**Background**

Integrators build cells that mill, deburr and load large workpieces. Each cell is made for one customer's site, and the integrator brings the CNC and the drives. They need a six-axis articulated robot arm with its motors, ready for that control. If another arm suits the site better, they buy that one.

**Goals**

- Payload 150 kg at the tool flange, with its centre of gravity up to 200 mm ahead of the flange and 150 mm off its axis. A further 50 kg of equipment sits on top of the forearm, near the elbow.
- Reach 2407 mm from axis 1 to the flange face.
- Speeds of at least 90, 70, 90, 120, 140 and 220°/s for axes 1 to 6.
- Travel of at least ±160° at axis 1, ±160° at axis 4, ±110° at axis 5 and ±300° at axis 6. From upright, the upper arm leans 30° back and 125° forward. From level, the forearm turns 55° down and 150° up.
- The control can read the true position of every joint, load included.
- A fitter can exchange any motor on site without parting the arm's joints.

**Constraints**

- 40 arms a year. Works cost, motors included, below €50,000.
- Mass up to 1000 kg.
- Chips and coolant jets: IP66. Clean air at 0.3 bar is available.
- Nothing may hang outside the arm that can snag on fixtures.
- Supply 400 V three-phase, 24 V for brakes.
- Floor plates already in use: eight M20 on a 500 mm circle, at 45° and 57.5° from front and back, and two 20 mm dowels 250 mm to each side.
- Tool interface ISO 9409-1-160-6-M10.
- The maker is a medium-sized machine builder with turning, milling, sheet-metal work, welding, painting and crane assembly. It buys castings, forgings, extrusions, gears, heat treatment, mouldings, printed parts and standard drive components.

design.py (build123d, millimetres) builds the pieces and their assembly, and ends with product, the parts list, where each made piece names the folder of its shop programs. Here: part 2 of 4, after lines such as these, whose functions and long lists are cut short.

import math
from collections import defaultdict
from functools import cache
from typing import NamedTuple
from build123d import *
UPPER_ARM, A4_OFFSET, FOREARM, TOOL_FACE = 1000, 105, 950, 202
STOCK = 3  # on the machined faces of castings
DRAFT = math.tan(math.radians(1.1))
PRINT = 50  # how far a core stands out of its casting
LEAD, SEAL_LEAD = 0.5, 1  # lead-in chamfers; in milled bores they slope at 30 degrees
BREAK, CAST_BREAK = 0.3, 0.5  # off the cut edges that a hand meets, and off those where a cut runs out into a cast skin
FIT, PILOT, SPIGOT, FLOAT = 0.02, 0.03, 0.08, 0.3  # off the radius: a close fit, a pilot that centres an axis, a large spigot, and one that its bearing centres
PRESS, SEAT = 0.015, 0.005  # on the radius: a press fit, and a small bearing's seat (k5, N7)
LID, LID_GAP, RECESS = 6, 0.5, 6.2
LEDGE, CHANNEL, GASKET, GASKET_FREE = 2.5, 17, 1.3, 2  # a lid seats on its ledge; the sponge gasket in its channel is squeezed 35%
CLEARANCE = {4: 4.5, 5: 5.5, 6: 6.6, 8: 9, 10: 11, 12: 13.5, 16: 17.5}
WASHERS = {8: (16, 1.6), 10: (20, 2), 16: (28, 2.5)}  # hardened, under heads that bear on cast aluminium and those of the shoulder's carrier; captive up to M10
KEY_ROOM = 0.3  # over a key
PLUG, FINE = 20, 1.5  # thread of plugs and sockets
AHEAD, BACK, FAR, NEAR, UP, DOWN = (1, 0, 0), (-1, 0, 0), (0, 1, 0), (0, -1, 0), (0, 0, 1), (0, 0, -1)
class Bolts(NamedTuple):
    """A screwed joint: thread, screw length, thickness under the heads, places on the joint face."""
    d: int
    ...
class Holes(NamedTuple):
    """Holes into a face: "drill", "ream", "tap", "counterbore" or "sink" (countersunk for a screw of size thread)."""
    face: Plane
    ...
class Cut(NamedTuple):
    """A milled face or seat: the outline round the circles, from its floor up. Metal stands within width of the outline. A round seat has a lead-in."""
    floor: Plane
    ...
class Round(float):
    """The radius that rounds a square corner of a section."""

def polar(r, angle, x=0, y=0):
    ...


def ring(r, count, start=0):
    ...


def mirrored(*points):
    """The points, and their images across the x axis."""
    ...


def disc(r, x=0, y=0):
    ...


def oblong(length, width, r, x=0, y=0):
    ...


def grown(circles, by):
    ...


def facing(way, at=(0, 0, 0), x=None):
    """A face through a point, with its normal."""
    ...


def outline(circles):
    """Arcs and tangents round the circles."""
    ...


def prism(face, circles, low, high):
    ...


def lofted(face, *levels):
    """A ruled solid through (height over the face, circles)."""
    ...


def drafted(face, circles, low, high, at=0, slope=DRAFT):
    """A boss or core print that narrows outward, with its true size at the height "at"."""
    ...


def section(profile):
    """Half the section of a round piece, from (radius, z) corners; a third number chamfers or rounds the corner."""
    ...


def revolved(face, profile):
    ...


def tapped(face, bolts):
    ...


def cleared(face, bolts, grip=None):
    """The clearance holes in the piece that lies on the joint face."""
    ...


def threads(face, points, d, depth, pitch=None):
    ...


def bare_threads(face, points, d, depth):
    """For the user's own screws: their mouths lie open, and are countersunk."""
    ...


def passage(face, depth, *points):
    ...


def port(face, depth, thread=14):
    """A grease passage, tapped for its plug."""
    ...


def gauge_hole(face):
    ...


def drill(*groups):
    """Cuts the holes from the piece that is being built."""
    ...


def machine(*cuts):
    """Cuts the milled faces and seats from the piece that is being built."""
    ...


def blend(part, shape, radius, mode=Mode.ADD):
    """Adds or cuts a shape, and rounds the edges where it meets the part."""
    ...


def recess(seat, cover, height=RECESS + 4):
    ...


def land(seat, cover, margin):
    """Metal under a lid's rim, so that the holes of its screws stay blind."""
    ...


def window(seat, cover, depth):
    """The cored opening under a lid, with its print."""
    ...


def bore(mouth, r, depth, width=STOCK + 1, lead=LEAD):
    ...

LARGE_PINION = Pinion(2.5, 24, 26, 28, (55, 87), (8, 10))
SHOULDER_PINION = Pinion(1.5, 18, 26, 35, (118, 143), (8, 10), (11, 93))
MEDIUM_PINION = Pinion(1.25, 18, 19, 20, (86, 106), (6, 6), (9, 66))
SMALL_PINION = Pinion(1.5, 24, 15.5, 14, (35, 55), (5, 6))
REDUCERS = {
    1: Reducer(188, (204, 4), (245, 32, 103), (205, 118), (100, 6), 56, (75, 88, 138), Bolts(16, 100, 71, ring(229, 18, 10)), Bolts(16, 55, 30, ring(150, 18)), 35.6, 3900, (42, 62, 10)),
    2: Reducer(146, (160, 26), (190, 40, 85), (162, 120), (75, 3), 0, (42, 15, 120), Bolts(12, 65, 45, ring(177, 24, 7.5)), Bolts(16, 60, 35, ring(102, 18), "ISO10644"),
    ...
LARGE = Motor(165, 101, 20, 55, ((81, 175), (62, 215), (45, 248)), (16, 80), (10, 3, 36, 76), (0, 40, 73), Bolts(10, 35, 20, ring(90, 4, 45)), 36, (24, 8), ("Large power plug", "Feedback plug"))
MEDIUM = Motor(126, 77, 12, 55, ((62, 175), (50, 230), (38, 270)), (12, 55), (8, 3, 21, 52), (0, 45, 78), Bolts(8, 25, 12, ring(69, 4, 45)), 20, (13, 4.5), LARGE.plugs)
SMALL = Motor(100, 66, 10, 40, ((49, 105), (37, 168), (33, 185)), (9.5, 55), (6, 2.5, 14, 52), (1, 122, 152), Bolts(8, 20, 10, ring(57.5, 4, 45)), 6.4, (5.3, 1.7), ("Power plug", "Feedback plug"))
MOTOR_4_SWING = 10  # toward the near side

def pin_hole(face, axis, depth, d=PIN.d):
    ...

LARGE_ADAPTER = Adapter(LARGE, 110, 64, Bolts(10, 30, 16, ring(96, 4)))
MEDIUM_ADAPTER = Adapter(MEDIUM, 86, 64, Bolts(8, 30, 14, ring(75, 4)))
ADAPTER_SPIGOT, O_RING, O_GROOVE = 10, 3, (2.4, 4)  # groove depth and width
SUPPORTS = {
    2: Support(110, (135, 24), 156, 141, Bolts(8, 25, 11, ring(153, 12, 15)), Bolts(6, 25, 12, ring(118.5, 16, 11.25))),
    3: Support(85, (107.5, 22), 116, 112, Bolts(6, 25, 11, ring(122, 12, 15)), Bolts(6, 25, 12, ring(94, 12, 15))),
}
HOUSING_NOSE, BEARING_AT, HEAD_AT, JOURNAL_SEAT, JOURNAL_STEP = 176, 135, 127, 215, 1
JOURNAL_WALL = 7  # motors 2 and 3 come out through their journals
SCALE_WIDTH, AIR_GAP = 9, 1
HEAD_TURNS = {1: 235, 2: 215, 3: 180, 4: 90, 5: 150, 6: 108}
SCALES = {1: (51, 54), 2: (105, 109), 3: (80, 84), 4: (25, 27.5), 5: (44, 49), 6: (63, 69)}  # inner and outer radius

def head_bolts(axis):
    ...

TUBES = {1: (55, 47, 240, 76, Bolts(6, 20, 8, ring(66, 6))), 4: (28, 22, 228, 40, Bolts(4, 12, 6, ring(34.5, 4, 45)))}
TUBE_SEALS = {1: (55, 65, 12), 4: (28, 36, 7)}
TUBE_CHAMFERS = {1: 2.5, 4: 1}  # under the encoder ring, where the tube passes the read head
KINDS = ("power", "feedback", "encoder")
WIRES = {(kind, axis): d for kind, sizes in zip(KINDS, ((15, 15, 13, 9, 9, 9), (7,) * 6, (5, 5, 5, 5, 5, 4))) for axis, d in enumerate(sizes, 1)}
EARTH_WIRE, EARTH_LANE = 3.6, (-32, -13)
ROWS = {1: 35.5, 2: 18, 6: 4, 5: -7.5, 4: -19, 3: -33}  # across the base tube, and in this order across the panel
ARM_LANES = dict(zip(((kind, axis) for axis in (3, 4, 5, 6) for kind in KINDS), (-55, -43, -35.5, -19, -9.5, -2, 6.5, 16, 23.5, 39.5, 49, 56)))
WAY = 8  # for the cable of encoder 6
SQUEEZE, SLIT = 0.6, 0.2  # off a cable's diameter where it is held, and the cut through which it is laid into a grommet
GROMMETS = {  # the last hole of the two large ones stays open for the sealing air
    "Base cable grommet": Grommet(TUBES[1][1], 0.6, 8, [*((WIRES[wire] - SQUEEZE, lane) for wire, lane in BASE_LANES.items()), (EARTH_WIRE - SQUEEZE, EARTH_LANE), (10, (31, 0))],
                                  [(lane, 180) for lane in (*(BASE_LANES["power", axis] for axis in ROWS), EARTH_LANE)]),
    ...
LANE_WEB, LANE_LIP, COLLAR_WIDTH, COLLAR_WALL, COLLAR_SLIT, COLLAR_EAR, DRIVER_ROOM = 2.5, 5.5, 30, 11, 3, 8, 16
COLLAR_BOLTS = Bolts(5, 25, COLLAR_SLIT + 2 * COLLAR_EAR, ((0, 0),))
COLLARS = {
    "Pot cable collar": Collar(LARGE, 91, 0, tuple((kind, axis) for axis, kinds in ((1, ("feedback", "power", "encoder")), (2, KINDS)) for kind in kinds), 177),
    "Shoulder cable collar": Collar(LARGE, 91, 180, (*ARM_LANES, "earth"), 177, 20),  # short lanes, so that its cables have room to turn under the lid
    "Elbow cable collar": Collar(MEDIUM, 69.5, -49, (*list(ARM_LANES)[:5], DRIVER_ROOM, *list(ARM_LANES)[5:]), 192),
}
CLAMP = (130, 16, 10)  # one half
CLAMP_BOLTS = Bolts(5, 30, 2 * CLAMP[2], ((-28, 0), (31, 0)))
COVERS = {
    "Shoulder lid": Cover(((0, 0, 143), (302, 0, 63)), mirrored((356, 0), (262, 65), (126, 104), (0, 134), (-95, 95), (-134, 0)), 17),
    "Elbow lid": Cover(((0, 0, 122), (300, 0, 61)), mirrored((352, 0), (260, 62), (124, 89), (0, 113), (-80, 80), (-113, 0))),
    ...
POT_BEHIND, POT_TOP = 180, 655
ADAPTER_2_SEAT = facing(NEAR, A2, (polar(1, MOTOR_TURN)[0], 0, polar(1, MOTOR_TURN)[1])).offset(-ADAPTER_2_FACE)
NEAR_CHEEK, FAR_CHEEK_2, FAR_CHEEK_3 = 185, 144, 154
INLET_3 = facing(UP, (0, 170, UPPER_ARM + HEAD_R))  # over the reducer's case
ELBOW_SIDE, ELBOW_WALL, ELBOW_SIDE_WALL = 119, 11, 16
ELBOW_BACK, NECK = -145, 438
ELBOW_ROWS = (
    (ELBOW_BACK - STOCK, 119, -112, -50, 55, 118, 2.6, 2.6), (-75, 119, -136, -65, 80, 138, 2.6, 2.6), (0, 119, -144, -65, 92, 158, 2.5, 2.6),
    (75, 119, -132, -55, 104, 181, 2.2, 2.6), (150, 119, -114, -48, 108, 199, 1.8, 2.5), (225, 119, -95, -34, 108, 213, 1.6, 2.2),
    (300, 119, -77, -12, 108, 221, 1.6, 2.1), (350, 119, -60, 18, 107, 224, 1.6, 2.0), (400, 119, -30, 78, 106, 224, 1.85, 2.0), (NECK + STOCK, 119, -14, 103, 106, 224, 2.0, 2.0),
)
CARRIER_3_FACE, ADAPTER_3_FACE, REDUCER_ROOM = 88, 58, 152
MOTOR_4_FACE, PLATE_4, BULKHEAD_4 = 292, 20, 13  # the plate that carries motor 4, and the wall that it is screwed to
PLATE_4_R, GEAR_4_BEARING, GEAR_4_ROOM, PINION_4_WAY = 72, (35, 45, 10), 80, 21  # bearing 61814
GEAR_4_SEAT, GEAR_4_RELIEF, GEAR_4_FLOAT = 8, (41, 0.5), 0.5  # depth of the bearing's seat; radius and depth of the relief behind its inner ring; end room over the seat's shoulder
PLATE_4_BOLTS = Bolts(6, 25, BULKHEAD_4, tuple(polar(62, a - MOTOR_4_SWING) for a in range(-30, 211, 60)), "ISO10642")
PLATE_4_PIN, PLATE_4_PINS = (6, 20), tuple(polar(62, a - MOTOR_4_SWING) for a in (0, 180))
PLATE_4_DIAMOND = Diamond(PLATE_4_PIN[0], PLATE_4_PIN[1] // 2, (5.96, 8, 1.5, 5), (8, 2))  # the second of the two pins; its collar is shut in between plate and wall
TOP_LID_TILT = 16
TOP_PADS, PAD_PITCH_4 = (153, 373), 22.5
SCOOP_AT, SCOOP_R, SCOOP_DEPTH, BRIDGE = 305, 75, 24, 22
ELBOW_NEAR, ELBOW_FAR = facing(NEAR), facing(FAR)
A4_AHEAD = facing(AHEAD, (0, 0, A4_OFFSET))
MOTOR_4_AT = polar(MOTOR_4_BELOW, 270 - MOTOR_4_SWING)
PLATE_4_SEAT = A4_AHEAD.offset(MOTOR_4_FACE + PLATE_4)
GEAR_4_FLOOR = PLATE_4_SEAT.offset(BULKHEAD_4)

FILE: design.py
ADAPTER_3_SEAT = facing(NEAR, x=ADAPTER_2_SEAT.x_dir).offset(-ADAPTER_3_FACE)
SIDE_SEAT = facing(NEAR, (252, RECESS - ELBOW_SIDE, 33))
REAR_SEAT = facing(BACK, (ELBOW_BACK, -14, 7))
ELBOW_TOP_SEAT = facing(UP, (10, -15, 155)).rotated((0, -TOP_LID_TILT, 0))
CAP_4_SEAT = facing(NEAR, (426, -ELBOW_SIDE - 0.1, A4_OFFSET))
INLET_4 = facing(DOWN, (394, -28, -42))
OUTLET_4 = facing((0, *polar(1, 30)), (390, *polar(ELBOW_SIDE + 1, 30, 0, A4_OFFSET)))
PLATE_4_PAD = ((0, 0, PLATE_4_R), (*polar(76, 270 - MOTOR_4_SWING), 48))
ELBOW_CUTS = {
    "near": (recess(SIDE_SEAT, COVERS["Side lid"]), Cut(ELBOW_NEAR.offset(SUPPORTS[3].seat), disc(134), STOCK + 2, 27), bore(ELBOW_NEAR.offset(SUPPORTS[3].seat), SUPPORTS[3].spigot, 24),
             Cut(ADAPTER_3_SEAT, disc(MEDIUM_ADAPTER.r + 1), STOCK + 1, 46), bore(ADAPTER_3_SEAT, MEDIUM_ADAPTER.spigot, 34, lead=SEAL_LEAD)),
    "far": (Cut(ELBOW_FAR.offset(CARRIER_3_FACE), tuple((x, 0, REDUCERS[3].carrier + 4) for x in (0, ELBOW_BACK)), STOCK + 1, REDUCERS[3].carrier + 4),
            bore(ELBOW_FAR.offset(CARRIER_3_FACE), REDUCERS[3].spigot[0], 2)),
    "neck": (Cut(A4_AHEAD.offset(NECK), disc(126), STOCK + 1, 40), bore(A4_AHEAD.offset(NECK), REDUCERS[4].pilot[0], 22, 10), Cut(GEAR_4_FLOOR, disc(PLATE_4_R + 3), STOCK + 1, 28)),
    "back": (Cut(REAR_SEAT, oblong(250, 260, 60), STOCK + 1, 90),),
    "top": (recess(ELBOW_TOP_SEAT, COVERS["Elbow top lid"]),),
}
ELBOW_BACK_CUT = Cut(facing(BACK, PLATE_4_SEAT.origin), tuple((-x, y, r + 0.5) for x, y, r in PLATE_4_PAD), STOCK + 1, 28)  # reached from the neck with a side cutter
ELBOW_HOLES = (
    tapped(SIDE_SEAT, COVERS["Side lid"].bolts),
    tapped(REAR_SEAT, COVERS["Rear lid"].bolts),
    tapped(ELBOW_TOP_SEAT, COVERS["Elbow top lid"].bolts),
    tapped(ELBOW_NEAR.offset(SUPPORTS[3].seat), SUPPORTS[3].housing_bolts),
    tapped(A4_AHEAD.offset(NECK), REDUCERS[4].case_bolts),
    Holes(GEAR_4_FLOOR, PLATE_4_PINS, PLATE_4_PIN[0], BULKHEAD_4 + 1, "ream"),
    gauge_hole(facing(BACK, (ELBOW_BACK, -111.5, 0))),  # meets the gauge on the arm's pad at axis 3's zero
    cleared(PLATE_4_SEAT, PLATE_4_BOLTS),
    tapped(ADAPTER_3_SEAT, MEDIUM_ADAPTER.bolts),
    tapped(ELBOW_FAR.offset(CARRIER_3_FACE), REDUCERS[3].carrier_bolts),
    bare_threads(facing(UP, (0, 0, 226)), tuple((x, k * PAD_PITCH_4) for x in TOP_PADS for k in (-1, 0, 1)), 8, 10),  # for the supplementary load
    threads(CAP_4_SEAT, ((0, 0),), 6, 10),
    *port(INLET_4, 55),
    *port(OUTLET_4, 22),
)


def elbow_section(x, half, bottom, low, high, top, below, above):
    def crown(edge, peak, power, way):
        bow = Wire.make_polygon([(x, way * half * math.copysign(abs(c) ** (2 / power), c), edge + (peak - edge) * round(s, 9) ** (2 / power)) for c, s in ring(1, 120)[:61]], close=False)
        return Edge.make_spline([bow @ (k / 12) for k in range(13)], [(0, 0, end * way * bow.length / 12) for end in (1, -1)], parameters=list(range(13)), scale=False)
    return Wire([crown(high, top, above, 1), Edge.make_line((x, -half, high), (x, -half, low)), crown(low, bottom, below, -1), Edge.make_line((x, half, low), (x, half, high))])


def elbow_body(wall, side_wall):
    return Solid.make_loft([elbow_section(x, half - side_wall, bottom + wall, low, high, top - wall, *rest) for x, half, bottom, low, high, top, *rest in ELBOW_ROWS])


def scoop(way, wall=0):
    """A hollow beside the lifting bridge."""
    return drafted(facing(way, (SCOOP_AT, 0, 222 - SCOOP_DEPTH + SCOOP_R)), disc(SCOOP_R + wall), BRIDGE / 2 - wall, 130, slope=-DRAFT)


@cache
def elbow_skin():
    with BuildPart() as elbow:
        add(elbow_body(0, 0))
        add(drafted(ELBOW_NEAR, disc(133), 40, ELBOW_SIDE + 1, ELBOW_SIDE))
        add(drafted(ELBOW_FAR, ((0, 0, REDUCER_ROOM), (-200, 0, REDUCER_ROOM)), CARRIER_3_FACE + STOCK, 140, CARRIER_3_FACE, -DRAFT), mode=Mode.SUBTRACT)
        for boss in (*(prism(facing(UP), oblong(30, 90, 15, x), 170, 226) for x in TOP_PADS), prism(INLET_4, disc(20), -40, 0)):
            blend(elbow, boss, 6)
        add(drafted(ELBOW_TOP_SEAT, grown(COVERS["Elbow top lid"].circles, 4), -20, STOCK, slope=0.15))
        add([scoop(way) for way in (NEAR, FAR)], mode=Mode.SUBTRACT)
    return elbow.part


@cache
def elbow_core():
    with BuildPart() as core:
        add(elbow_body(ELBOW_WALL, ELBOW_SIDE_WALL))
        split(bisect_by=PLATE_4_SEAT.offset(STOCK), keep=Keep.BOTTOM)
        split(bisect_by=facing(AHEAD, (ELBOW_BACK + 16, 0, 0)), keep=Keep.TOP)
        add(prism(ELBOW_FAR, ((0, 0, REDUCER_ROOM + ELBOW_WALL), (-200, 0, REDUCER_ROOM + ELBOW_WALL)), CARRIER_3_FACE - 10, 140), mode=Mode.SUBTRACT)
        add(prism(ELBOW_FAR, disc(104), ADAPTER_3_FACE - STOCK, 100), mode=Mode.SUBTRACT)
        add(prism(ELBOW_NEAR, disc(130), 95, 130), mode=Mode.SUBTRACT)
        add(prism(facing(NEAR, (SCOOP_AT, 0, 222 - SCOOP_DEPTH + SCOOP_R)), disc(SCOOP_R + ELBOW_WALL), -130, 130), mode=Mode.SUBTRACT)
        add(prism(PLATE_4_SEAT, PLATE_4_PAD, -STOCK, 10), mode=Mode.SUBTRACT)
        add(drafted(ELBOW_NEAR, disc(SUPPORTS[3].spigot - STOCK), 80, ELBOW_SIDE + PRINT, 80))
        add(drafted(ELBOW_FAR, disc(MEDIUM_ADAPTER.spigot - STOCK), 40, CARRIER_3_FACE + PRINT, 40))
        floor, way = GEAR_4_FLOOR.origin.X + STOCK, GEAR_4_BEARING[1] + 6
        add(revolved(A4_AHEAD, [(0, 300), (way, 300), (way, floor), (GEAR_4_ROOM, floor, 3), (GEAR_4_ROOM, 360), (102, 378), (102, 400), (89, 410), (89, NECK + PRINT), (0, NECK + PRINT)]))  # gear room
        add(prism(PLATE_4_SEAT, ((0, 0, PINION_4_WAY + STOCK), (*MOTOR_4_AT, PINION_4_WAY + STOCK)), -10, 68))
        add([land(SIDE_SEAT, COVERS["Side lid"], 1), land(ELBOW_TOP_SEAT, COVERS["Elbow top lid"], 1)], mode=Mode.SUBTRACT)
        add([window(SIDE_SEAT, COVERS["Side lid"], 22), window(ELBOW_TOP_SEAT, COVERS["Elbow top lid"], 25), prism(REAR_SEAT, grown(COVERS["Rear lid"].circles, -COVERS["Rear lid"].land), -30, PRINT)])
    return core.part


def make_elbow_housing():
    with BuildPart() as elbow:
        add(elbow_skin())
        add(elbow_core(), mode=Mode.SUBTRACT)
        machine(*(cut for cuts in ELBOW_CUTS.values() for cut in cuts), ELBOW_BACK_CUT)
        drill(*ELBOW_HOLES)
    return elbow.part


# ---------------------------------------------------------------- fork: origin at the wrist centre, x along the forearm
FORK_SIDE, FORK_HALF, FORK_WALL = 163, 108, 10
ROOT, COLLAR, COLLAR_R, COLLAR_BORE = -447, -510, 125, 119
COLLAR_STEP, COLLAR_THROAT = -466, 100  # past the heads of the case screws the bore narrows
ROOT_CONE = ((121, ROOT - 1), (127, -425), (196, -318))  # radius, x
# y, half height at the root, radius at the wrist centre
FORK_ROWS = ((-FORK_SIDE - STOCK, 92, 91), (-146, 106, 93), (-66, FORK_HALF, 93), (40, FORK_HALF, 106), (148, FORK_HALF, 106), (FORK_SIDE + STOCK, 94, 92))
# height from the middle, how far back the notch reaches, its near and far side, corner radius
NOTCH_ROWS = ((0, -148, -72, 131, 70), (45, -154, -81, 132, 75), (63, -167, -88, 136, 85), (114, -203, -122, 146, 112))
NEAR_BOSS, NEAR_BOSS_R, PARTITION = 68, 88, (84, 96)
CARRIER_5_FACE, CARRIER_5_PAD = 127, 70
WRIST_MOTORS = {5: -342.5, 6: -232.5}  # for belts 835-5M and 615-5M
MOTOR_PLATE, SLOT_PLAY = (102, 124, 10), 2
PLATE_BOLTS = Bolts(5, 20, MOTOR_PLATE[2], mirrored((-22, 57), (22, 57)))
CABLE_WAY = (-215, 78)
CABLE_GUARD_BOLTS = Bolts(4, 30, 23, mirrored((61, 0), (-170, 48)))
WRIST_BEARING, WRIST_SEAL, SEAL_SHOULDER = (40, 55, 16), (40, 50, 7), (47.5, 3)  # bearing 61916; the shoulder's radius and thickness
MOTOR_WINDOW = oblong(WRIST_MOTORS[6] - WRIST_MOTORS[5] + SMALL.square + 4 * SLOT_PLAY, SMALL.square + 3, 11, sum(WRIST_MOTORS.values()) / 2)
LOAD_PADS, PAD_HEIGHT = {UP: (-412,), DOWN: (-232, -412)}, 115
CHEEK_PAD, CHEEK_PAD_FACE, LID_LAND_END = -100, 171, -124
MARKS = {4: ((44, 24, 3), ((-1, 0), (15, 0))), 5: ((60, 28, 3), ((-23, 7), (23, 7)))}  # zero marks: plate, screws
BUFFER_5_SEATS = tuple(Plane((-160, 5, side * 54.5), FAR, (0.84, 0, side * 0.54)) for side in (1, -1))

FORK_NEAR, FORK_FAR, FORK_BACK = facing(NEAR), facing(FAR), facing(BACK)
PARTITION_FACE = FORK_NEAR.offset(PARTITION[1])
HEAD_5_SEAT = PARTITION_FACE.rotated((0, -HEAD_TURNS[5], 0))
FORK_TOP_SEAT = facing(UP, (-296, 0, FORK_HALF - RECESS))
MARK_SEATS = {4: facing(NEAR, (-470, -COLLAR_R - 1, 0)), 5: facing(AHEAD, (NEAR_BOSS_R + 6, -138, 4), UP)}
FORK_CUTS = {
    "near": (Cut(FORK_NEAR.offset(FORK_SIDE), oblong(560, 210, 60, -170), 2 * STOCK, 70), Cut(PARTITION_FACE, ((0, 0, 67.5), (-384, 52, 11.5), (-384, -52, 11.5)), STOCK + 1, 67),
             Cut(FORK_NEAR.offset(PARTITION[0] - 1), MOTOR_WINDOW, PARTITION[1] - PARTITION[0] + STOCK + 2, STOCK + 1), bore(PARTITION_FACE, WRIST_BEARING[1] - PRESS, WRIST_BEARING[2], 12)),
    "seal": (bore(PARTITION_FACE.offset(-WRIST_BEARING[2]), WRIST_SEAL[1], PARTITION[1] - WRIST_BEARING[2] - NEAR_BOSS - SEAL_SHOULDER[1], lead=SEAL_LEAD), bore(FORK_NEAR.offset(NEAR_BOSS + SEAL_SHOULDER[1]), SEAL_SHOULDER[0], 6, lead=0)),
    "far": (Cut(FORK_FAR.offset(FORK_SIDE), oblong(330, 230, 11, LID_LAND_END - 164), 2 * STOCK, 80), Cut(FORK_FAR.offset(CHEEK_PAD_FACE), oblong(50, 94, 24, CHEEK_PAD), 2 * STOCK, 25)),
    "root": (Cut(FORK_BACK.offset(-COLLAR), disc(COLLAR_R + 6), STOCK + 1, 20), bore(FORK_BACK.offset(-COLLAR), COLLAR_BORE, COLLAR_STEP - COLLAR - STOCK),
             Cut(FORK_BACK.offset(-COLLAR_STEP), disc(COLLAR_BORE), STOCK + 1, 24), bore(FORK_BACK.offset(-COLLAR_STEP), COLLAR_THROAT, ROOT - COLLAR_STEP - STOCK),
             Cut(FORK_BACK.offset(-ROOT), disc(COLLAR_THROAT), STOCK + 1, 60), bore(FORK_BACK.offset(-ROOT), REDUCERS[4].spigot[0], 23)),
    "top": (recess(FORK_TOP_SEAT, COVERS["Fork top lid"]),),
}
FORK_PILOT = bore(FORK_NEAR.offset(-CARRIER_5_FACE), REDUCERS[5].spigot[0], FORK_SIDE - CARRIER_5_FACE + 1)
FORK_BACK_CUTS = {  # reached through the bores with a side cutter
    "far": Cut(FORK_NEAR.offset(-CARRIER_5_FACE), disc(CARRIER_5_PAD + 0.5), STOCK + 1, 32),
    "root": Cut(facing(AHEAD, (ROOT + REDUCERS[4].carrier_bolts.grip, 0, 0)), disc(71), STOCK + 1, 30),
}
FORK_COUNTERBORES = Holes(FORK_FAR.offset(FORK_SIDE), REDUCERS[5].carrier_bolts.points, WASHERS[8][0] + 1, FORK_SIDE - CARRIER_5_FACE - REDUCERS[5].carrier_bolts.grip, "counterbore", edge=BREAK)


def mark_bolts(axis):
    return Bolts(4, 10, MARKS[axis][0][2], MARKS[axis][1], "ISO10642")


FORK_HOLES = (
    tapped(FORK_NEAR.offset(FORK_SIDE), COVERS["Belt cover"].bolts),
    tapped(FORK_FAR.offset(FORK_SIDE), COVERS["Motor lid"].bolts),
    tapped(FORK_TOP_SEAT, COVERS["Fork top lid"].bolts),
    *(tapped(facing(NEAR, (x, -PARTITION[1], 0)), PLATE_BOLTS) for x in WRIST_MOTORS.values()),
    tapped(HEAD_5_SEAT, head_bolts(5)),
    tapped(PARTITION_FACE, CABLE_GUARD_BOLTS),
    cleared(FORK_FAR.offset(CARRIER_5_FACE), REDUCERS[5].carrier_bolts),
    cleared(facing(AHEAD, (ROOT, 0, 0)), REDUCERS[4].carrier_bolts),
    pin_hole(FORK_FAR.offset(FORK_SIDE), 5, FORK_SIDE - CARRIER_5_FACE + 1),
    pin_hole(FORK_BACK.offset(-ROOT), 4, REDUCERS[4].carrier_bolts.grip + 1),
    *(tapped(seat, mark_bolts(axis)) for axis, seat in MARK_SEATS.items()),
    *(bare_threads(facing(way).offset(PAD_HEIGHT), tuple((x, k * PAD_PITCH_4) for x in pads for k in (-1, 0, 1)), 8, 10) for way, pads in LOAD_PADS.items()),
    bare_threads(FORK_FAR.offset(CHEEK_PAD_FACE), tuple((CHEEK_PAD, k * PAD_PITCH_4) for k in (-1, 0, 1)), 8, 14),
    *(threads(seat, ((0, 0),), 8, 11) for seat in BUFFER_5_SEATS),
)


def fork_body(wall):
    levels = []
    for y, half, r in FORK_ROWS:
        y -= math.copysign(wall * (2 if abs(y) > FORK_SIDE else 0.5), y)
        levels.append((-y, ((0, 0, r - wall), (-130, half - wall - 60, 60), (-480, half - wall - 10.5, 10), (-480, wall + 10.5 - half, 10), (-130, 60 + wall - half, 60))))
    cone = [(r - 1.2 * wall, x) for r, x in ROOT_CONE]
    return lofted(FORK_NEAR, *levels) & revolved(facing(AHEAD), [(0, cone[0][1]), *cone, (cone[-1][0] + 20, 130), (0, 130)])


def notch(wall):
    """Where the wrist swings."""
    def level(z, back, near, far, r):
        back -= wall * (1 + z / 300)
        return z, ((back + r + wall, near + r, r + wall), (200, near + 20, 20 + wall), (200, far - 20, 20 + wall), (back + r + wall, far - r, r + wall))
    upper = [level(*row) for row in NOTCH_ROWS]
    return lofted(Plane.XY, *((-z, circles) for z, circles in upper[:0:-1]), *upper)


@cache
def fork_skin():
    with BuildPart() as fork:
        add(fork_body(0))
        fillet([e for e in fork.edges().filter_by(GeomType.BSPLINE) if abs(e.center().X + 330) < 110 and min(e.bounding_box().size.X, e.bounding_box().size.Y) > 5], 12)
        blend(fork, notch(0), 3, Mode.SUBTRACT)
        for pad in [drafted(facing(way), oblong(32, 84, 16, x), 95, PAD_HEIGHT, PAD_HEIGHT, 0.2) for way, pads in LOAD_PADS.items() for x in pads]:
            blend(fork, pad, 4)
        add(revolved(facing(AHEAD), [(0, COLLAR - STOCK), (COLLAR_R, COLLAR - STOCK), (COLLAR_R, -470), (COLLAR_R - 2, ROOT - 4), (118, ROOT + 6), (0, ROOT + 6)]))
        add(lofted(FORK_NEAR, (60, ((-300, 0, 96), (-405, 66, 22), (-420, 0, 22), (-405, -66, 22))), (FORK_SIDE + STOCK, ((-300, 0, 88), (-380, 64, 22), (-401, 0, 22), (-380, -64, 22)))))  # belt room
        add(drafted(FORK_FAR, ((-300, 0, 88), (-340, 0, 88)), 60, FORK_SIDE + STOCK, FORK_SIDE, 0.08))
        add(prism(FORK_FAR, oblong(300, 300, 1, LID_LAND_END + 150), FORK_SIDE, 200), mode=Mode.SUBTRACT)  # ahead of the lid the cheek stays as cast
        add(drafted(FORK_FAR, oblong(38, 84, 19, CHEEK_PAD), FORK_SIDE - 1, CHEEK_PAD_FACE + STOCK, CHEEK_PAD_FACE, 0.1))
        add(prism(FORK_NEAR, disc(NEAR_BOSS_R), NEAR_BOSS, 130))
        add(prism(FORK_FAR, disc(CARRIER_5_PAD), CARRIER_5_FACE - STOCK, 150))
        add([prism(seat, oblong(*MARKS[axis][0][:2], 2), -14, 0) for axis, seat in MARK_SEATS.items()])
        add([prism(seat, disc(16), -9, 0) for seat in BUFFER_5_SEATS])
    return fork.part


@cache
def fork_core():
    belt, lid = COVERS["Belt cover"], COVERS["Motor lid"]
    with BuildPart() as core:
        add(fork_body(FORK_WALL))
        add(notch(FORK_WALL), mode=Mode.SUBTRACT)
        split(bisect_by=facing(AHEAD, (ROOT + REDUCERS[4].carrier_bolts.grip + STOCK, 0, 0)), keep=Keep.TOP)
        add(prism(FORK_FAR, oblong(300, 300, 10, 30), 0, 200), mode=Mode.SUBTRACT)  # the far cheek is solid
        add(prism(FORK_NEAR, oblong(700, 300, 10, -150), PARTITION[0], PARTITION[1] + STOCK), mode=Mode.SUBTRACT)
        add(prism(FORK_NEAR, disc(100), 40, PARTITION[1]), mode=Mode.SUBTRACT)
        add([prism(seat, disc(9), -16, 0) for seat in BUFFER_5_SEATS], mode=Mode.SUBTRACT)  # keeps their threads blind
        add(prism(FORK_NEAR, ((0, 0, 68), (-384, 52, 12), (-393, 0, 11), (-384, -52, 12)), PARTITION[1] + STOCK, FORK_SIDE + PRINT))
        add(prism(FORK_NEAR, grown(MOTOR_WINDOW, -STOCK), 70, 110))
        add(prism(FORK_NEAR, disc(12, *CABLE_WAY), 70, 110))  # way for the encoder cables
        add(prism(FORK_NEAR, disc(SEAL_SHOULDER[0] - STOCK), 0, 110))
        add(land(FORK_TOP_SEAT, COVERS["Fork top lid"], 1), mode=Mode.SUBTRACT)
        add(window(FORK_TOP_SEAT, COVERS["Fork top lid"], 20))
        add(prism(FORK_FAR, grown(lid.circles, -lid.land), 110, FORK_SIDE + PRINT))
        add(prism(FORK_FAR, disc(REDUCERS[5].spigot[0] - STOCK), 0, FORK_SIDE + PRINT))
        collar, throat, spigot = COLLAR_BORE - STOCK, COLLAR_THROAT - STOCK, REDUCERS[4].spigot[0] - STOCK
        add(revolved(facing(AHEAD), [(0, COLLAR - PRINT), (collar, COLLAR - PRINT), (collar, COLLAR_STEP - STOCK), (throat, COLLAR_STEP - STOCK), (throat, ROOT - STOCK), (spigot, ROOT - STOCK), (spigot, -410), (0, -410)]))
    return core.part


def make_fork():
    with BuildPart() as fork:
        add(fork_skin())
        add(fork_core(), mode=Mode.SUBTRACT)
        machine(*(cut for cuts in FORK_CUTS.values() for cut in cuts), *FORK_BACK_CUTS.values(), FORK_PILOT)
        drill(FORK_COUNTERBORES)
        drill(*FORK_HOLES)
    return fork.part


# ---------------------------------------------------------------- wrist: origin at the wrist centre, x toward the tool
WRIST_NEAR, WRIST_FAR, WRIST_FRONT = 62, 95, 112
WRIST_DRUM = ((88, -WRIST_NEAR - STOCK), (98, 20), (110, 66), (110, WRIST_FAR + STOCK))  # radius, y
WRIST_BARREL, WRIST_ROOM = 88, 80
QUILL_R, QUILL_FLANGE, QUILL_SEAT, QUILL_NOSE = 28, 38, 84, 49
QUILL_BOLTS = Bolts(4, 12, 5, ring(33, 4, 45))
JOURNAL_5_BOLTS = Bolts(5, 55, 44, ring(34, 6))
JOURNAL_5_WAY, CASE_6_WAY = polar(34, 90), polar(78.5, HEAD_TURNS[6])  # for the cable of encoder 6
SHAFT_BEARING, PULLEY_BEARING, NEEDLES = (15, 23.5, 9), (15, 27.5, 13), (7.5, 10.5, 16)  # 61906, 6006 and HK1516
SHAFT_SEAL, FLANGE_SEAL = (15, 21, 7), (REDUCERS[6].flange[0], 95, 7)
CASE_6_DEPTH = REDUCERS[6].pilot[1] - REDUCERS[6].flange[2] + 2
CARRIER_6_FACE = WRIST_FRONT + REDUCERS[6].flange[2]

JOURNAL_5_SEAT, CASE_5_SEAT = facing(NEAR).offset(WRIST_NEAR), facing(FAR).offset(WRIST_FAR)
A6_AHEAD = facing(AHEAD)
CASE_6_SEAT = A6_AHEAD.offset(WRIST_FRONT)
CAP_6_SEAT = facing(NEAR, (106, -WRIST_BARREL, 0))
WRIST_PLUGS = (facing(DOWN, (58, 12, -89)), *(facing((0, -0.25, side * 0.97), (0, 35, side * 102.5)) for side in (-1, 1)))
WRIST_RIB, WRIST_RIB_TOP = oblong(52, 16, 8, 42), 100
WRIST_CUTS = {
    "far": (Cut(CASE_5_SEAT, disc(113), STOCK + 1, 32), bore(CASE_5_SEAT, REDUCERS[5].pilot[0], 40)),
    "near": (Cut(JOURNAL_5_SEAT, disc(92), STOCK + 1, 68), bore(JOURNAL_5_SEAT, QUILL_R, 20)),
    "front": (Cut(CASE_6_SEAT, disc(92), STOCK + 1, 28), bore(CASE_6_SEAT, REDUCERS[6].pilot[0], CASE_6_DEPTH, 32),
              Cut(A6_AHEAD.offset(QUILL_SEAT), disc(QUILL_FLANGE + 1), WRIST_FRONT - CASE_6_DEPTH - QUILL_SEAT + 1, 15), bore(A6_AHEAD.offset(QUILL_SEAT), QUILL_R, QUILL_SEAT - 44)),
}
WRIST_HOLES = (
    tapped(CASE_5_SEAT, REDUCERS[5].case_bolts),
    tapped(JOURNAL_5_SEAT, JOURNAL_5_BOLTS),
    tapped(CASE_6_SEAT, REDUCERS[6].case_bolts),
    tapped(A6_AHEAD.offset(QUILL_SEAT), QUILL_BOLTS),
    Holes(JOURNAL_5_SEAT, (JOURNAL_5_WAY,), WAY, 20),
    Holes(CASE_6_SEAT, (CASE_6_WAY,), WAY, 90),
    threads(CAP_6_SEAT, ((0, 0),), 6, 9),
    *(holes for face in WRIST_PLUGS for holes in port(face, 40)),
    passage(CASE_6_SEAT.offset(-CASE_6_DEPTH), 50, *mirrored((-14, 54))),  # reducers 5 and 6 share the grease of the bevel gears
)


@cache
def wrist_skin():
    with BuildPart() as wrist:
        add(revolved(facing(FAR), [(0, WRIST_DRUM[0][1]), *WRIST_DRUM, (0, WRIST_DRUM[-1][1])]))
        add(prism(A6_AHEAD, disc(WRIST_BARREL), 20, WRIST_FRONT + STOCK))
        add(drafted(facing(UP), WRIST_RIB, 70, WRIST_RIB_TOP, WRIST_RIB_TOP, 0.15))
        add(prism(JOURNAL_5_SEAT, disc(95), STOCK, 40), mode=Mode.SUBTRACT)  # room for the near cheek
    return wrist.part


@cache
def wrist_core():
    quill, pilot_5, pilot_6, floor = QUILL_R - STOCK, REDUCERS[5].pilot[0] - STOCK, REDUCERS[6].pilot[0] - STOCK, WRIST_FRONT - CASE_6_DEPTH + STOCK
    with BuildPart() as core:
        add(revolved(facing(FAR), [(0, -WRIST_NEAR - PRINT), (quill, -WRIST_NEAR - PRINT), (quill, -44), (WRIST_ROOM, -44, 5), (WRIST_ROOM, 52), (pilot_5, 58), (pilot_5, WRIST_FAR + PRINT), (0, WRIST_FAR + PRINT)]))
        add(prism(A6_AHEAD, disc(42), 46, 100), mode=Mode.SUBTRACT)  # boss of the quill
        add(revolved(A6_AHEAD, [(0, 40), (quill, 40), (quill, QUILL_SEAT + STOCK), (QUILL_FLANGE - 2, QUILL_SEAT + STOCK), (QUILL_FLANGE - 2, floor), (pilot_6, floor), (pilot_6, WRIST_FRONT + PRINT), (0, WRIST_FRONT + PRINT)]))
    return core.part


def make_wrist_body():
    with BuildPart() as wrist:
        add(wrist_skin())
        add(wrist_core(), mode=Mode.SUBTRACT)
        machine(*(cut for cuts in WRIST_CUTS.values() for cut in cuts))
        drill(*WRIST_HOLES)
    return wrist.part


# ---------------------------------------------------------------- turned pieces: z = 0 is the face that seats
class Turned(NamedTuple):
    profile: list
    holes: tuple = ()
    cuts: tuple = ()


ON_SEAT = Plane.XY
KEY = (5, 16, 3)  # DIN 6885 A 5 x 5 x 16: width, length, depth in the shaft


def adapter(size):
    thick, spigot, (depth, width) = size.bolts.grip, size.spigot - SPIGOT, O_GROOVE
    low = -(ADAPTER_SPIGOT + width) / 2
    return Turned([(size.motor.pilot, -ADAPTER_SPIGOT, LEAD), (spigot, -ADAPTER_SPIGOT, 1), (spigot, low), (size.spigot - depth, low), (size.spigot - depth, low + width), (spigot, low + width),
                   (spigot, 0), (size.r, 0, LEAD), (size.r, thick, LEAD), (size.motor.pilot, thick, LEAD)],
                  (cleared(ON_SEAT, size.bolts), tapped(ON_SEAT.offset(thick), size.motor.bolts)))


def head_on_housing(axis):
    return facing(DOWN, (0, 0, HEAD_AT - SUPPORTS[axis].seat), (*polar(1, HEAD_TURNS[axis]), 0))


def bearing_housing(axis):
    size = SUPPORTS[axis]
    bolts, outer, spigot = size.housing_bolts, size.bearing[0] - PRESS, size.spigot - SPIGOT
    circle, nose, shoulder, back = math.hypot(*bolts.points[0]), HOUSING_NOSE - size.seat, BEARING_AT - size.seat, HEAD_AT - size.seat
    end = [(size.journal + 2, back, LEAD), (spigot, back, 1)] if back < 0 else [(size.journal + 2, back, LEAD), (size.spigot - 5, back), (size.spigot - 5, -8, LEAD), (spigot, -8, 1)]
    return Turned([*end, (spigot, 0), (round(circle + 1.5 * bolts.d), 0, LEAD), (round(circle + 1.5 * bolts.d), bolts.grip, LEAD), (round(circle - bolts.d - 1), bolts.grip),
                   (round(circle - bolts.d - 1), nose, 1), (outer, nose, 1), (outer, shoulder), (size.bearing[0] - 5, shoulder), (size.bearing[0] - 5, shoulder - 1), (size.journal + 2, shoulder - 1)],
                  (cleared(ON_SEAT, bolts), tapped(head_on_housing(axis), head_bolts(axis))))


def journal(axis):
    """It floats in the arm until its screws are tightened, so that its bearing centres it; four threads jack it out."""
    size, scale, spigot = SUPPORTS[axis], SCALES[axis][0], SUPPORTS[axis].journal + JOURNAL_STEP - FLOAT
    bolts, r, step, cheek = size.journal_bolts, size.journal + SEAT, HEAD_AT + 1 - JOURNAL_SEAT, NEAR_CHEEK - JOURNAL_SEAT
    flange, hollow = size.journal + (15 if axis == 2 else 17), size.journal - JOURNAL_WALL
    return Turned([(hollow, step - SCALE_WIDTH - 1, Round(1)), (scale, step - SCALE_WIDTH - 1, LEAD), (scale, step), (r, step, 1), (r, cheek), (spigot, cheek + 2), (spigot, 0),
                   (flange, 0), (flange, bolts.grip, LEAD), (hollow, bolts.grip, Round(6))],
                  (cleared(ON_SEAT, bolts), threads(ON_SEAT.offset(bolts.grip), ring(math.hypot(*bolts.points[0]), 4), bolts.d, bolts.grip)))

def cable_tube(axis):
    """Its pilot centres it in the base, or in the carrier of reducer 4; both mouths are rounded for the cables."""
    r, hollow, length, flange, bolts = TUBES[axis]
    step, scale, mouth = SCALE_WIDTH + 2 - length, SCALES[axis][0], Round(3 if axis == 1 else 2)
    pilot = [(r - PILOT, 0)] if axis == 1 else [(r - PILOT, -20), (REDUCERS[4].hollow - FIT, -20, LEAD), (REDUCERS[4].hollow - FIT, 0)]
    return Turned([(hollow, -length, mouth), (scale, -length, LEAD), (scale, step), (r - PILOT, step, TUBE_CHAMFERS[axis]), *pilot, (flange, 0), (flange, bolts.grip, LEAD), (hollow, bolts.grip, mouth)],
                  (cleared(ON_SEAT, bolts),))


def bearing_seat(size, face, way):
    """A seat from the face inward, down to the edge of its shoulder."""
    return [(size[1] - SEAT, face, LEAD), (size[1] - SEAT, face + way * size[2])]


def keyway(r, z):
    return Cut(facing(AHEAD, (r - KEY[2], 0, z), UP), oblong(KEY[1], KEY[0], KEY[0] / 2), KEY[2] + 1, KEY[0] / 2)


# the wrist's shafts, with their z = 0 at the wrist centre
BEVEL_SEAT, BEVEL_TOE, BEVEL_BACK, BEVEL_KEY = 12.5, 21, QUILL_NOSE, 38
WAIST, JOURNAL_5_NOSE, SHAFT_SEAL_AT = SHAFT_BEARING[1] - 3, QUILL_NOSE - WRIST_NEAR, JOURNAL_5_BOLTS.grip - PULLEY_BEARING[2] - SHAFT_SEAL[2] - 1
PULLEY_WIDTH, PULLEY_AT = 18, {6: 120, 5: 141}
SHAFT_END, SHAFT_5_END, SHAFT_6_END = 7.5, -88, 124
SET_COLLAR, END_PLAY = (SHAFT_END, 12.5, 12), 0.3  # DIN 705 A 15
BEARING_SEAT, HOLLOW_END = SHAFT_BEARING[0] + SEAT, PULLEY_AT[6] + PULLEY_WIDTH
NEEDLE_SEAT, NEEDLE_LIMITS = NEEDLES[1] - 2 * SEAT, (-0.004, 0.009)  # 21 N6, with its limits on the diameter: the drawn cup of the HK1516 takes its size from this bore
BEVEL_END = [(BEVEL_SEAT - FIT / 2, BEVEL_TOE, LEAD), (BEVEL_SEAT - FIT / 2, BEVEL_BACK), (BEARING_SEAT, BEVEL_BACK, LEAD)]
PULLEY_KEYS = {axis: at + PULLEY_WIDTH / 2 - 1 for axis, at in PULLEY_AT.items()}
CAP_HEIGHT, CAP_R, CAP_BORE, CAP_FLANGE = 20, 86, 70, 103
FLANGE_R, FLANGE_SKIRT, FLANGE_RECESS = 100, (92, 22), 61
FLANGE_FACE = ON_SEAT.offset(TOOL_FACE - CARRIER_6_FACE)
CENTRING, CENTRING_SEAT = (50, 71, 7.8), FLANGE_FACE.offset(-8)  # the ring over the flange's screw heads: bore, outer radius, thickness
CENTRING_BOLTS = Bolts(4, 16, CENTRING[2], ring(65, 3, 30), "ISO10642")
CAP_BOLTS = Bolts(5, 16, LID, ring(78, 6))  # from inside the pot lid

TURNED = {
    "Large motor adapter": adapter(LARGE_ADAPTER),
    "Medium motor adapter": adapter(MEDIUM_ADAPTER),
    "Shoulder bearing housing": bearing_housing(2),
    "Elbow bearing housing": bearing_housing(3),
    "Shoulder journal": journal(2),
    "Elbow journal": journal(3),
    "Base cable tube": cable_tube(1),
    "Forearm cable tube": cable_tube(4),
    "Wrist journal": Turned(  # the wrist bearing centres it
        [(QUILL_R - FLOAT / 2, JOURNAL_5_NOSE, LEAD), (QUILL_R - FLOAT / 2, 0), (WRIST_BEARING[0] + SEAT, 0, 1), (WRIST_BEARING[0] + SEAT, PARTITION[1] - WRIST_NEAR), (SCALES[5][0], PARTITION[1] - WRIST_NEAR),
         (SCALES[5][0], JOURNAL_5_BOLTS.grip, LEAD), *bearing_seat(PULLEY_BEARING, JOURNAL_5_BOLTS.grip, -1), (SHAFT_SEAL[1], JOURNAL_5_BOLTS.grip - PULLEY_BEARING[2], LEAD), (SHAFT_SEAL[1], SHAFT_SEAL_AT),
         (WAIST - 1, SHAFT_SEAL_AT), (WAIST - 1, JOURNAL_5_NOSE + SHAFT_BEARING[2]), *bearing_seat(SHAFT_BEARING, JOURNAL_5_NOSE, 1)[::-1]],
        (cleared(ON_SEAT, JOURNAL_5_BOLTS), Holes(ON_SEAT.offset(JOURNAL_5_BOLTS.grip), (JOURNAL_5_WAY,), WAY, JOURNAL_5_BOLTS.grip + 1))),
    "Quill": Turned(
        [(QUILL_R - FIT, QUILL_NOSE - QUILL_SEAT, LEAD), (QUILL_R - FIT, 0), (QUILL_FLANGE, 0), (QUILL_FLANGE, QUILL_BOLTS.grip, LEAD), *bearing_seat(SHAFT_BEARING, QUILL_BOLTS.grip, -1),
         (WAIST, QUILL_BOLTS.grip - SHAFT_BEARING[2]), (WAIST, QUILL_NOSE - QUILL_SEAT + SHAFT_BEARING[2]), *bearing_seat(SHAFT_BEARING, QUILL_NOSE - QUILL_SEAT, 1)[::-1]],
        (cleared(ON_SEAT, QUILL_BOLTS),)),
    "Tilt shaft": Turned(  # it slides into the reducer, and a set collar keeps it there
        [(0, SHAFT_5_END), (SHAFT_END - FIT / 2, SHAFT_5_END, LEAD), (SHAFT_END - FIT / 2, PULLEY_AT[5] + PULLEY_WIDTH, LEAD), (0, PULLEY_AT[5] + PULLEY_WIDTH)],
        cuts=(keyway(SHAFT_END, SHAFT_5_END + 14), keyway(SHAFT_END, PULLEY_KEYS[5]))),
    "Hollow shaft": Turned(
        [(8, BEVEL_TOE), *BEVEL_END, (BEARING_SEAT, PULLEY_AT[6] - 12), (SHAFT_BEARING[0] - FIT / 2, PULLEY_AT[6] - 11), (SHAFT_BEARING[0] - FIT / 2, HOLLOW_END, LEAD),
         (NEEDLE_SEAT, HOLLOW_END, LEAD), (NEEDLE_SEAT, HOLLOW_END - NEEDLES[2]), (8, HOLLOW_END - NEEDLES[2])],
        cuts=(keyway(BEVEL_SEAT, BEVEL_KEY), keyway(SHAFT_BEARING[0], PULLEY_KEYS[6]))),
    "Roll shaft": Turned(
        [(0, BEVEL_TOE), *BEVEL_END, (BEARING_SEAT, 92, LEAD), (SHAFT_END - FIT / 2, 92), (SHAFT_END - FIT / 2, SHAFT_6_END, LEAD), (0, SHAFT_6_END)],
        cuts=(keyway(BEVEL_SEAT, BEVEL_KEY), keyway(SHAFT_END, SHAFT_6_END - 14))),
    # ISO 9409-1-160-6-M10, centred on its 200 h8 rim or in its centring ring; the seal in its skirt shuts in the encoder of axis 6
    "Tool flange": Turned(
        [(REDUCERS[6].spigot[0], 0, LEAD), (FLANGE_SKIRT[0], 0), (FLANGE_SKIRT[0], FLANGE_SEAL[2] - FLANGE_SKIRT[1]), (FLANGE_SEAL[1], FLANGE_SEAL[2] - FLANGE_SKIRT[1]),
         (FLANGE_SEAL[1], -FLANGE_SKIRT[1], LEAD), (FLANGE_R, -FLANGE_SKIRT[1], 1), (FLANGE_R, FLANGE_FACE.origin.Z, 3),
         (CENTRING[1], FLANGE_FACE.origin.Z, 1), (CENTRING[1], CENTRING_SEAT.origin.Z), (FLANGE_RECESS, CENTRING_SEAT.origin.Z), (FLANGE_RECESS, REDUCERS[6].carrier_bolts.grip), (REDUCERS[6].spigot[0], REDUCERS[6].carrier_bolts.grip, 1)],
        (cleared(ON_SEAT, REDUCERS[6].carrier_bolts), tapped(CENTRING_SEAT, CENTRING_BOLTS), bare_threads(FLANGE_FACE, ring(80, 6), 10, 16), Holes(FLANGE_FACE, (polar(80, 90),), 10, 12, "ream", edge=BREAK)),
        (Cut(FLANGE_FACE.offset(-6), ((*polar(56, 283), 6), (*polar(88, 283), 6)), 6, 6), Cut(FLANGE_FACE.offset(-3), ((*polar(78, 253), 4), (*polar(78, 267), 4)), 3, 4))),
    "Centring ring": Turned(  # its bore is 100 H7, and it lies just under the flange's face
        [(CENTRING[0], 0, LEAD), (CENTRING[1] - FIT, 0, LEAD), (CENTRING[1] - FIT, CENTRING[2], LEAD), (CENTRING[0], CENTRING[2], 1)],
        (cleared(ON_SEAT, CENTRING_BOLTS),)),
    "Pot cap": Turned(
        [(0, CAP_HEIGHT - 4), (CAP_BORE, CAP_HEIGHT - 4), (CAP_BORE, 0), (CAP_R, 0), (CAP_R, GASKET), (CAP_FLANGE, GASKET), (CAP_FLANGE, LID, LEAD), (CAP_R, LID), (CAP_R, CAP_HEIGHT, 5), (0, CAP_HEIGHT)],
        (tapped(facing(DOWN), CAP_BOLTS),)),
}


def make_turned(name):
    with BuildPart() as piece:
        revolve(section(TURNED[name].profile), Axis.Z)
        machine(*TURNED[name].cuts)
        if TURNED[name].holes:
            drill(*TURNED[name].holes)
    return piece.part


# ---------------------------------------------------------------- pinions
BACKLASH, SET_SCREW_AT = 0.1, 13


def tooth(module, teeth, backlash, tip=1, root=1.25):
    """One flank of an involute tooth as (radius, half angle), from root to tip."""
    pitch, pressure = module * teeth / 2, math.radians(20)
    base, involute = pitch * math.cos(pressure), lambda a: math.tan(a) - a
    half = (math.pi * module / 2 - backlash) / (2 * pitch) + involute(pressure)
    start, end = max(base, pitch - root * module), pitch + tip * module
    flank = [(r, half - involute(math.acos(base / r))) for r in (start + (end - start) * k * k / 16 for k in range(5))]
    return [(r, math.degrees(a)) for r, a in [(pitch - root * module, half)] * (start > pitch - root * module) + flank]


def gear(module, teeth, backlash=BACKLASH, tip=1, root=1.25):
    """The outline of a spur gear, with a tooth on +x."""
    flank, edges = tooth(module, teeth, backlash, tip, root), []
    for k in range(teeth):
        up, down = ([polar(r, 360 * k / teeth + side * a) for r, a in flank] for side in (-1, 1))
        after = polar(flank[0][0], 360 * (k + 1) / teeth - flank[0][1])
        edges += [Edge.make_line(*side[:2]) for side in (up, down) if len(flank) > 5]
        edges += [Edge.make_spline(up[-5:]), Edge.make_spline(down[-5:]), Edge.make_line(up[-1], down[-1]), Edge.make_line(down[0], after)]
    return Face(Wire(edges))


def pinion_screw(size, motor):
    """The set screw, a quarter turn from the key."""
    return threads(facing(FAR, (0, size.hub, SET_SCREW_AT)), ((0, 0),), size.set_screw[0], size.hub - motor.shaft[0] + 1)


def key_slot(width, height, low, high):
    return Solid.make_box(height, width, high - low, Plane((0, -width / 2, low)))


def pinion_seat(size, motor):
    """How deep the bore and the keyway go, and the hole across a blind keyway's end that takes the broach's chips."""
    if not size.stem:
        return size.face[1] - size.start, size.face[1] - size.start, ()
    keyway, d = motor.key[3] - size.start + 1, motor.key[0] + 1
    return motor.shaft[1] - size.start + 6, keyway, (Holes(facing(AHEAD, (size.hub, 0, keyway + 2)), ((0, 0),), d, size.hub - motor.shaft[0] + 2),)


def make_pinion(size, motor):
    (teeth, length), (depth, keyway, relief) = (z - size.start for z in size.face), pinion_seat(size, motor)
    with BuildPart() as pinion:
        extrude(Plane.XY.offset(teeth) * gear(size.module, size.teeth), length - teeth, UP)
        add(prism(Plane.XY, disc(size.hub), 0, size.stem[1] - size.start if size.stem else teeth))
        if size.stem:
            add(prism(Plane.XY, disc(size.stem[0]), 0, teeth))
        add(prism(Plane.XY, disc(motor.shaft[0]), 0, depth), mode=Mode.SUBTRACT)
        add(key_slot(motor.key[0], motor.shaft[0] + motor.key[1] + KEY_ROOM, 0, keyway), mode=Mode.SUBTRACT)  # DIN 6885
        drill(pinion_screw(size, motor), *relief)
    return pinion.part


# ---------------------------------------------------------------- flat pieces
SOCKETS = {(kind, axis): (42 * (column - 2.5), height) for column, axis in enumerate(ROWS) for kind, height in zip(KINDS, (-27, 7, 32))}
SOCKET_SIZES = {"Large power socket": (25, 32, 26), "Power socket": (20, 23, 20), "Signal socket": (16, 12, 14)}  # thread in the panel, thread of the plug, height
SOCKET_NAMES = {(kind, axis): "Signal socket" if kind != "power" else "Power socket" if axis > 3 else "Large power socket" for kind, axis in SOCKETS}
SOCKET_PLACES = {name: tuple(point for wire, point in SOCKETS.items() if SOCKET_NAMES[wire] == name) for name in SOCKET_SIZES}
LID_HOLES = {
    "Pot lid": (Holes(ON_SEAT.offset(LID), ((-POT_BEHIND, 0),), 2 * CAP_BORE, LID + 1), cleared(facing(UP, (-POT_BEHIND, 0, 0)), CAP_BOLTS)),
    "Connector panel": tuple(threads(ON_SEAT.offset(LID), SOCKET_PLACES[name], size[0], LID + 4, FINE) for name, size in SOCKET_SIZES.items()),
}
GASKETS = {  # outline, opening, holes
    **{name: (grown(cover.circles, -LEDGE - LID_GAP), grown(cover.circles, 1 - cover.land), cover.points) for name, cover in COVERS.items()},
    "Pot cap": (disc(CAP_FLANGE - LID_GAP), disc(CAP_R + LID_GAP), ()),
}
GUARD = (187, REDUCERS[2].carrier + 0.5, 20)  # outer and inner radius, width
GUARD_AT, GUARD_SCREW = 118, (8, 35)
GUARD_HOLES = tuple(threads(Plane((*polar(GUARD[0], a), GUARD[2] / 2), UP, (*polar(1, a), 0)), ((0, 0),), GUARD_SCREW[0], GUARD[0] - GUARD[1] + 3) for a in (250, 285, 320))
PLATE_OUTLINE = oblong(*MOTOR_PLATE[:2], 12)
PLATE_CUTS = (bore(ON_SEAT.offset(MOTOR_PLATE[2]), SMALL.pilot, MOTOR_PLATE[2] + LEAD, lead=0),
              *(Cut(ON_SEAT.offset(-LEAD), oblong(CLEARANCE[5] + 2 * SLOT_PLAY, CLEARANCE[5], CLEARANCE[5] / 2, x, y), MOTOR_PLATE[2] + LEAD, 2) for x, y in PLATE_BOLTS.points))  # slots to tension the belt
PLATE_HOLES = (threads(ON_SEAT.offset(MOTOR_PLATE[2]), SMALL.bolts.points, SMALL.bolts.d, MOTOR_PLATE[2]),)
PLATE_4_OUTLINE = ((0, 0, PLATE_4_R), *((MOTOR_4_AT[0] + x, MOTOR_4_AT[1] + y, 10) for x, y in SMALL.bolts.points[2:]))
GEAR_4_FACE, MOTOR_4_BACK, HEAD_4_SEAT = ON_SEAT.offset(PLATE_4), facing(DOWN, (*MOTOR_4_AT, 0)), facing(DOWN, x=(*polar(1, HEAD_TURNS[4]), 0))
RELIEF_4_DEPTH, SEAL_4_DEPTH = GEAR_4_SEAT + GEAR_4_RELIEF[1], GEAR_4_SEAT + TUBE_SEALS[4][2] + 2
PLATE_4_CUTS = {
    "gear": (bore(GEAR_4_FACE, GEAR_4_BEARING[1] - PRESS, GEAR_4_SEAT, 18), bore(GEAR_4_FACE.offset(-GEAR_4_SEAT), *GEAR_4_RELIEF, 14, 0),
             bore(GEAR_4_FACE.offset(-RELIEF_4_DEPTH), TUBE_SEALS[4][1], SEAL_4_DEPTH - RELIEF_4_DEPTH, 9, SEAL_LEAD),
             bore(GEAR_4_FACE.offset(-SEAL_4_DEPTH), TUBES[4][0] + 2, PLATE_4 - SEAL_4_DEPTH + LEAD, lead=0), bore(facing(UP, (*MOTOR_4_AT, PLATE_4)), PINION_4_WAY, PLATE_4 + LEAD, lead=0)),
    "motor": (bore(MOTOR_4_BACK, SMALL.pilot, 4, SMALL.pilot - PINION_4_WAY + 1),),
}
PLATE_4_HOLES = {
    "gear": (tapped(GEAR_4_FACE, PLATE_4_BOLTS), Holes(GEAR_4_FACE, PLATE_4_PINS, PLATE_4_PIN[0], PLATE_4_PIN[1] / 2, "ream"),
             Holes(GEAR_4_FACE, PLATE_4_PINS[1:], PLATE_4_DIAMOND.collar[0] + 1, PLATE_4_DIAMOND.collar[1] + 0.1, "counterbore")),
    "motor": (tapped(MOTOR_4_BACK, SMALL.bolts), tapped(HEAD_4_SEAT, head_bolts(4))),
}


def channel(name):
    return Cut(facing(DOWN, (0, 0, GASKET)), tuple((x, -y, r - LEDGE) for x, y, r in reversed(COVERS[name].circles)), GASKET, CHANNEL)


def make_lid(name):
    cover, groove = COVERS[name], channel(name)
    with BuildPart() as lid:
        extrude(Face(outline(cover.circles)), LID, UP)
        chamfer(lid.edges().group_by(Axis.Z)[-1], BREAK)
        extrude(groove.floor * Face(outline(groove.circles), [outline(grown(groove.circles, -groove.width))]), groove.height, DOWN, mode=Mode.SUBTRACT)
        drill(cleared(ON_SEAT, cover.bolts), *LID_HOLES.get(name, ()))
    return lid.part


def gasket_outlines(name):
    outer, inner, points = GASKETS[name]
    return outer, [*(disc(CLEARANCE[5] / 2, *point) for point in points), inner]


def make_gasket(name):
    outer, openings = gasket_outlines(name)
    with BuildPart() as gasket:
        extrude(Face(outline(outer), [outline(opening) for opening in openings]), GASKET_FREE, UP)
    return gasket.part


def make_guard_ring():
    with BuildPart() as guard:
        with BuildSketch():
            Circle(GUARD[0])
            Circle(GUARD[1], mode=Mode.SUBTRACT)
        extrude(amount=GUARD[2])
        chamfer(guard.edges().filter_by(GeomType.CIRCLE), BREAK)
        drill(*GUARD_HOLES)
    return guard.part


def make_motor_plate():
    with BuildPart() as plate:
        extrude(Face(outline(PLATE_OUTLINE)), MOTOR_PLATE[2], UP)
        machine(*PLATE_CUTS)
        drill(*PLATE_HOLES)
    return plate.part


def make_forearm_motor_plate():
    """Carries motor 4, the back bearing of the centre gear, the cable tube's seal and the read head of axis 4."""
    with BuildPart() as plate:
        extrude(Face(outline(PLATE_4_OUTLINE)), PLATE_4, UP)
        machine(*PLATE_4_CUTS["gear"], *PLATE_4_CUTS["motor"])
        drill(*PLATE_4_HOLES["gear"], *PLATE_4_HOLES["motor"])
    return plate.part


def radial_slot(place, angle, width, length, height):
    return Solid.make_box(length, width, height, Plane((*polar(width / 2, angle - 90, *place), 0), (*polar(1, angle), 0), UP))


def grommet_outlines(name):
    return disc(GROMMETS[name].r + GROMMETS[name].grip), [disc(d / 2, *place) for d, place in GROMMETS[name].holes]


def make_grommet(name):
    outer, holes = grommet_outlines(name)
    with BuildPart() as grommet:
        extrude(Face(outline(outer), [outline(hole) for hole in holes]), GROMMETS[name].thickness, UP)
        add([radial_slot(*slit, SLIT, 2 * outer[0][2], GROMMETS[name].thickness) for slit in GROMMETS[name].slits], mode=Mode.SUBTRACT)
    return grommet.part


def collar_screw_seat(name):
    return facing(AHEAD, (-COLLAR_BOLTS.grip / 2, COLLARS[name].motor.stages[1][0] + COLLAR_WALL + 6, COLLAR_WIDTH / 2))


def make_cable_collar(name):
    size, seat = COLLARS[name], collar_screw_seat(name)
    brake, rim, lanes = size.motor.stages[1][0] + RUN, size.r + LANE_LIP, size.lanes
    held = {wire: wire if wire == DRIVER_ROOM else WIRES.get(wire, EARTH_WIRE) - SQUEEZE for wire in lanes}
    span = 2 * max(abs(angle - size.middle) + math.degrees((held[wire] / 2 + LANE_WEB) / size.r) for wire, angle in lanes.items())
    with BuildPart() as collar:
        add(prism(ON_SEAT, disc(brake + COLLAR_WALL), 0, COLLAR_WIDTH))
        revolve(Rot(0, 0, size.middle - span / 2) * section([(brake, 0), (rim, 0, 1), (rim, size.lane_length, 1), (brake, size.lane_length)]), Axis.Z, span)
        add(radial_slot((0, 0), 90, COLLAR_BOLTS.grip, seat.origin.Y + 7, COLLAR_WIDTH))  # ears
        add([prism(ON_SEAT, disc(brake), 0, COLLAR_WIDTH), radial_slot((0, 0), 90, COLLAR_SLIT, 2 * rim, COLLAR_WIDTH)], mode=Mode.SUBTRACT)
        drill(cleared(seat, COLLAR_BOLTS), *(Holes(ON_SEAT.offset(COLLAR_WIDTH), (polar(size.r, lanes[wire]),), d, COLLAR_WIDTH) for wire, d in held.items()))
        add([radial_slot(polar(size.r, lanes[wire]), lanes[wire], 0.8 * d, 2 * LANE_LIP, COLLAR_WIDTH) for wire, d in held.items()], mode=Mode.SUBTRACT)
    return collar.part


def make_cable_clamp():
    """Two of these close on the cables, which are laid in from the side."""
    length, width, height = CLAMP
    with BuildPart() as clamp:
        extrude(Face(outline(oblong(length, width, 4))), height, UP)
        drill(cleared(ON_SEAT, CLAMP_BOLTS, height), *(Holes(facing(NEAR, (x, -width / 2, height)), ((0, 0),), WIRES[wire] - SQUEEZE, width) for wire, x in ARM_LANES.items()))
    return clamp.part


def make_cable_guard():
    """Keeps the loop of encoder 6's cable off the belts, and its collar keeps it off the hollow shaft."""
    top, plate, collar = CABLE_GUARD_BOLTS.grip, 2, (18, 27, 10)
    with BuildPart() as guard:
        add(prism(ON_SEAT, ((0, 0, 66), (-165, 50, 12), (-165, -50, 12)), top - plate, top))
        add([prism(ON_SEAT, disc(5, *point), 0, top) for point in CABLE_GUARD_BOLTS.points])
        add(prism(ON_SEAT, disc(collar[1]), top - plate - collar[2], top))
        drill(Holes(ON_SEAT.offset(top), ((0, 0),), 2 * collar[0], top), cleared(ON_SEAT, CABLE_GUARD_BOLTS))
    return guard.part


def mark_outline(axis):
    return oblong(*MARKS[axis][0][:2], 2)


def make_zero_mark(axis):
    with BuildPart() as mark:
        extrude(Face(outline(mark_outline(axis))), MARKS[axis][0][2], UP)
        drill(cleared(ON_SEAT, mark_bolts(axis)))
    return mark.part


# ---------------------------------------------------------------- bought pieces, to their outer sizes
RUN = 0.1  # between the parts of one unit
PINIONS = {1: (LARGE_PINION, LARGE), 2: (SHOULDER_PINION, LARGE), 3: (MEDIUM_PINION, MEDIUM), 4: (SMALL_PINION, SMALL)}
SCALLOP = (44, 24, 40)  # width, depth, height
SOCKET_STEM = 14
INLET_3_DEPTH, OUTLET_3 = INLET_3.origin.Y - CARRIER_3_FACE, facing(DOWN, (0, -48, 4 - REDUCERS[3].pilot[1]))  # the outlet lies behind the far lid
BEVEL = (2, 25, 10)  # module, teeth, face
BELT_PITCH, BELT_WIDTH, BELT_BACK, PULLEY_TEETH = 5, 15, 2.2, {"motor": 24, "shaft": 36}
STUDS = {"Calibration cap": (6, 7, 11, 9), "Wrist buffer": (8, 8, 15, 15), "Earth stud": (6, 12, 5.5, 5)}  # thread, its length, radius, height
NUT = (5, 8, 4.7)  # thread, across flats, height
HEXAGON_SOCKET = {4: 3, 5: 4, 6: 5, 8: 6, 10: 8, 12: 10, 16: 14}


def sunk(profile):
    """A reducer's section, from depths under its output face."""
    return section([(r, -depth, *chamfer) for r, depth, *chamfer in profile])


def case_holes(axis):
    size = REDUCERS[axis]
    front = ON_SEAT.offset(-size.flange[1])
    encoder = (tapped(front.rotated((0, 0, HEAD_TURNS[6])), head_bolts(6)), Holes(front, (CASE_6_WAY,), WAY, size.case_bolts.grip + 1))
    grease = {3: (passage(facing(FAR, (0, size.pilot[0], -INLET_3_DEPTH)), size.pilot[0] - size.carrier + 1),), 5: (passage(ON_SEAT.offset(3 - size.pilot[1]), 3, *ring(45, 6)),)}
    return (cleared(ON_SEAT.offset(-size.flange[2]), size.case_bolts), *encoder * (axis == 6), *grease.get(axis, ()))
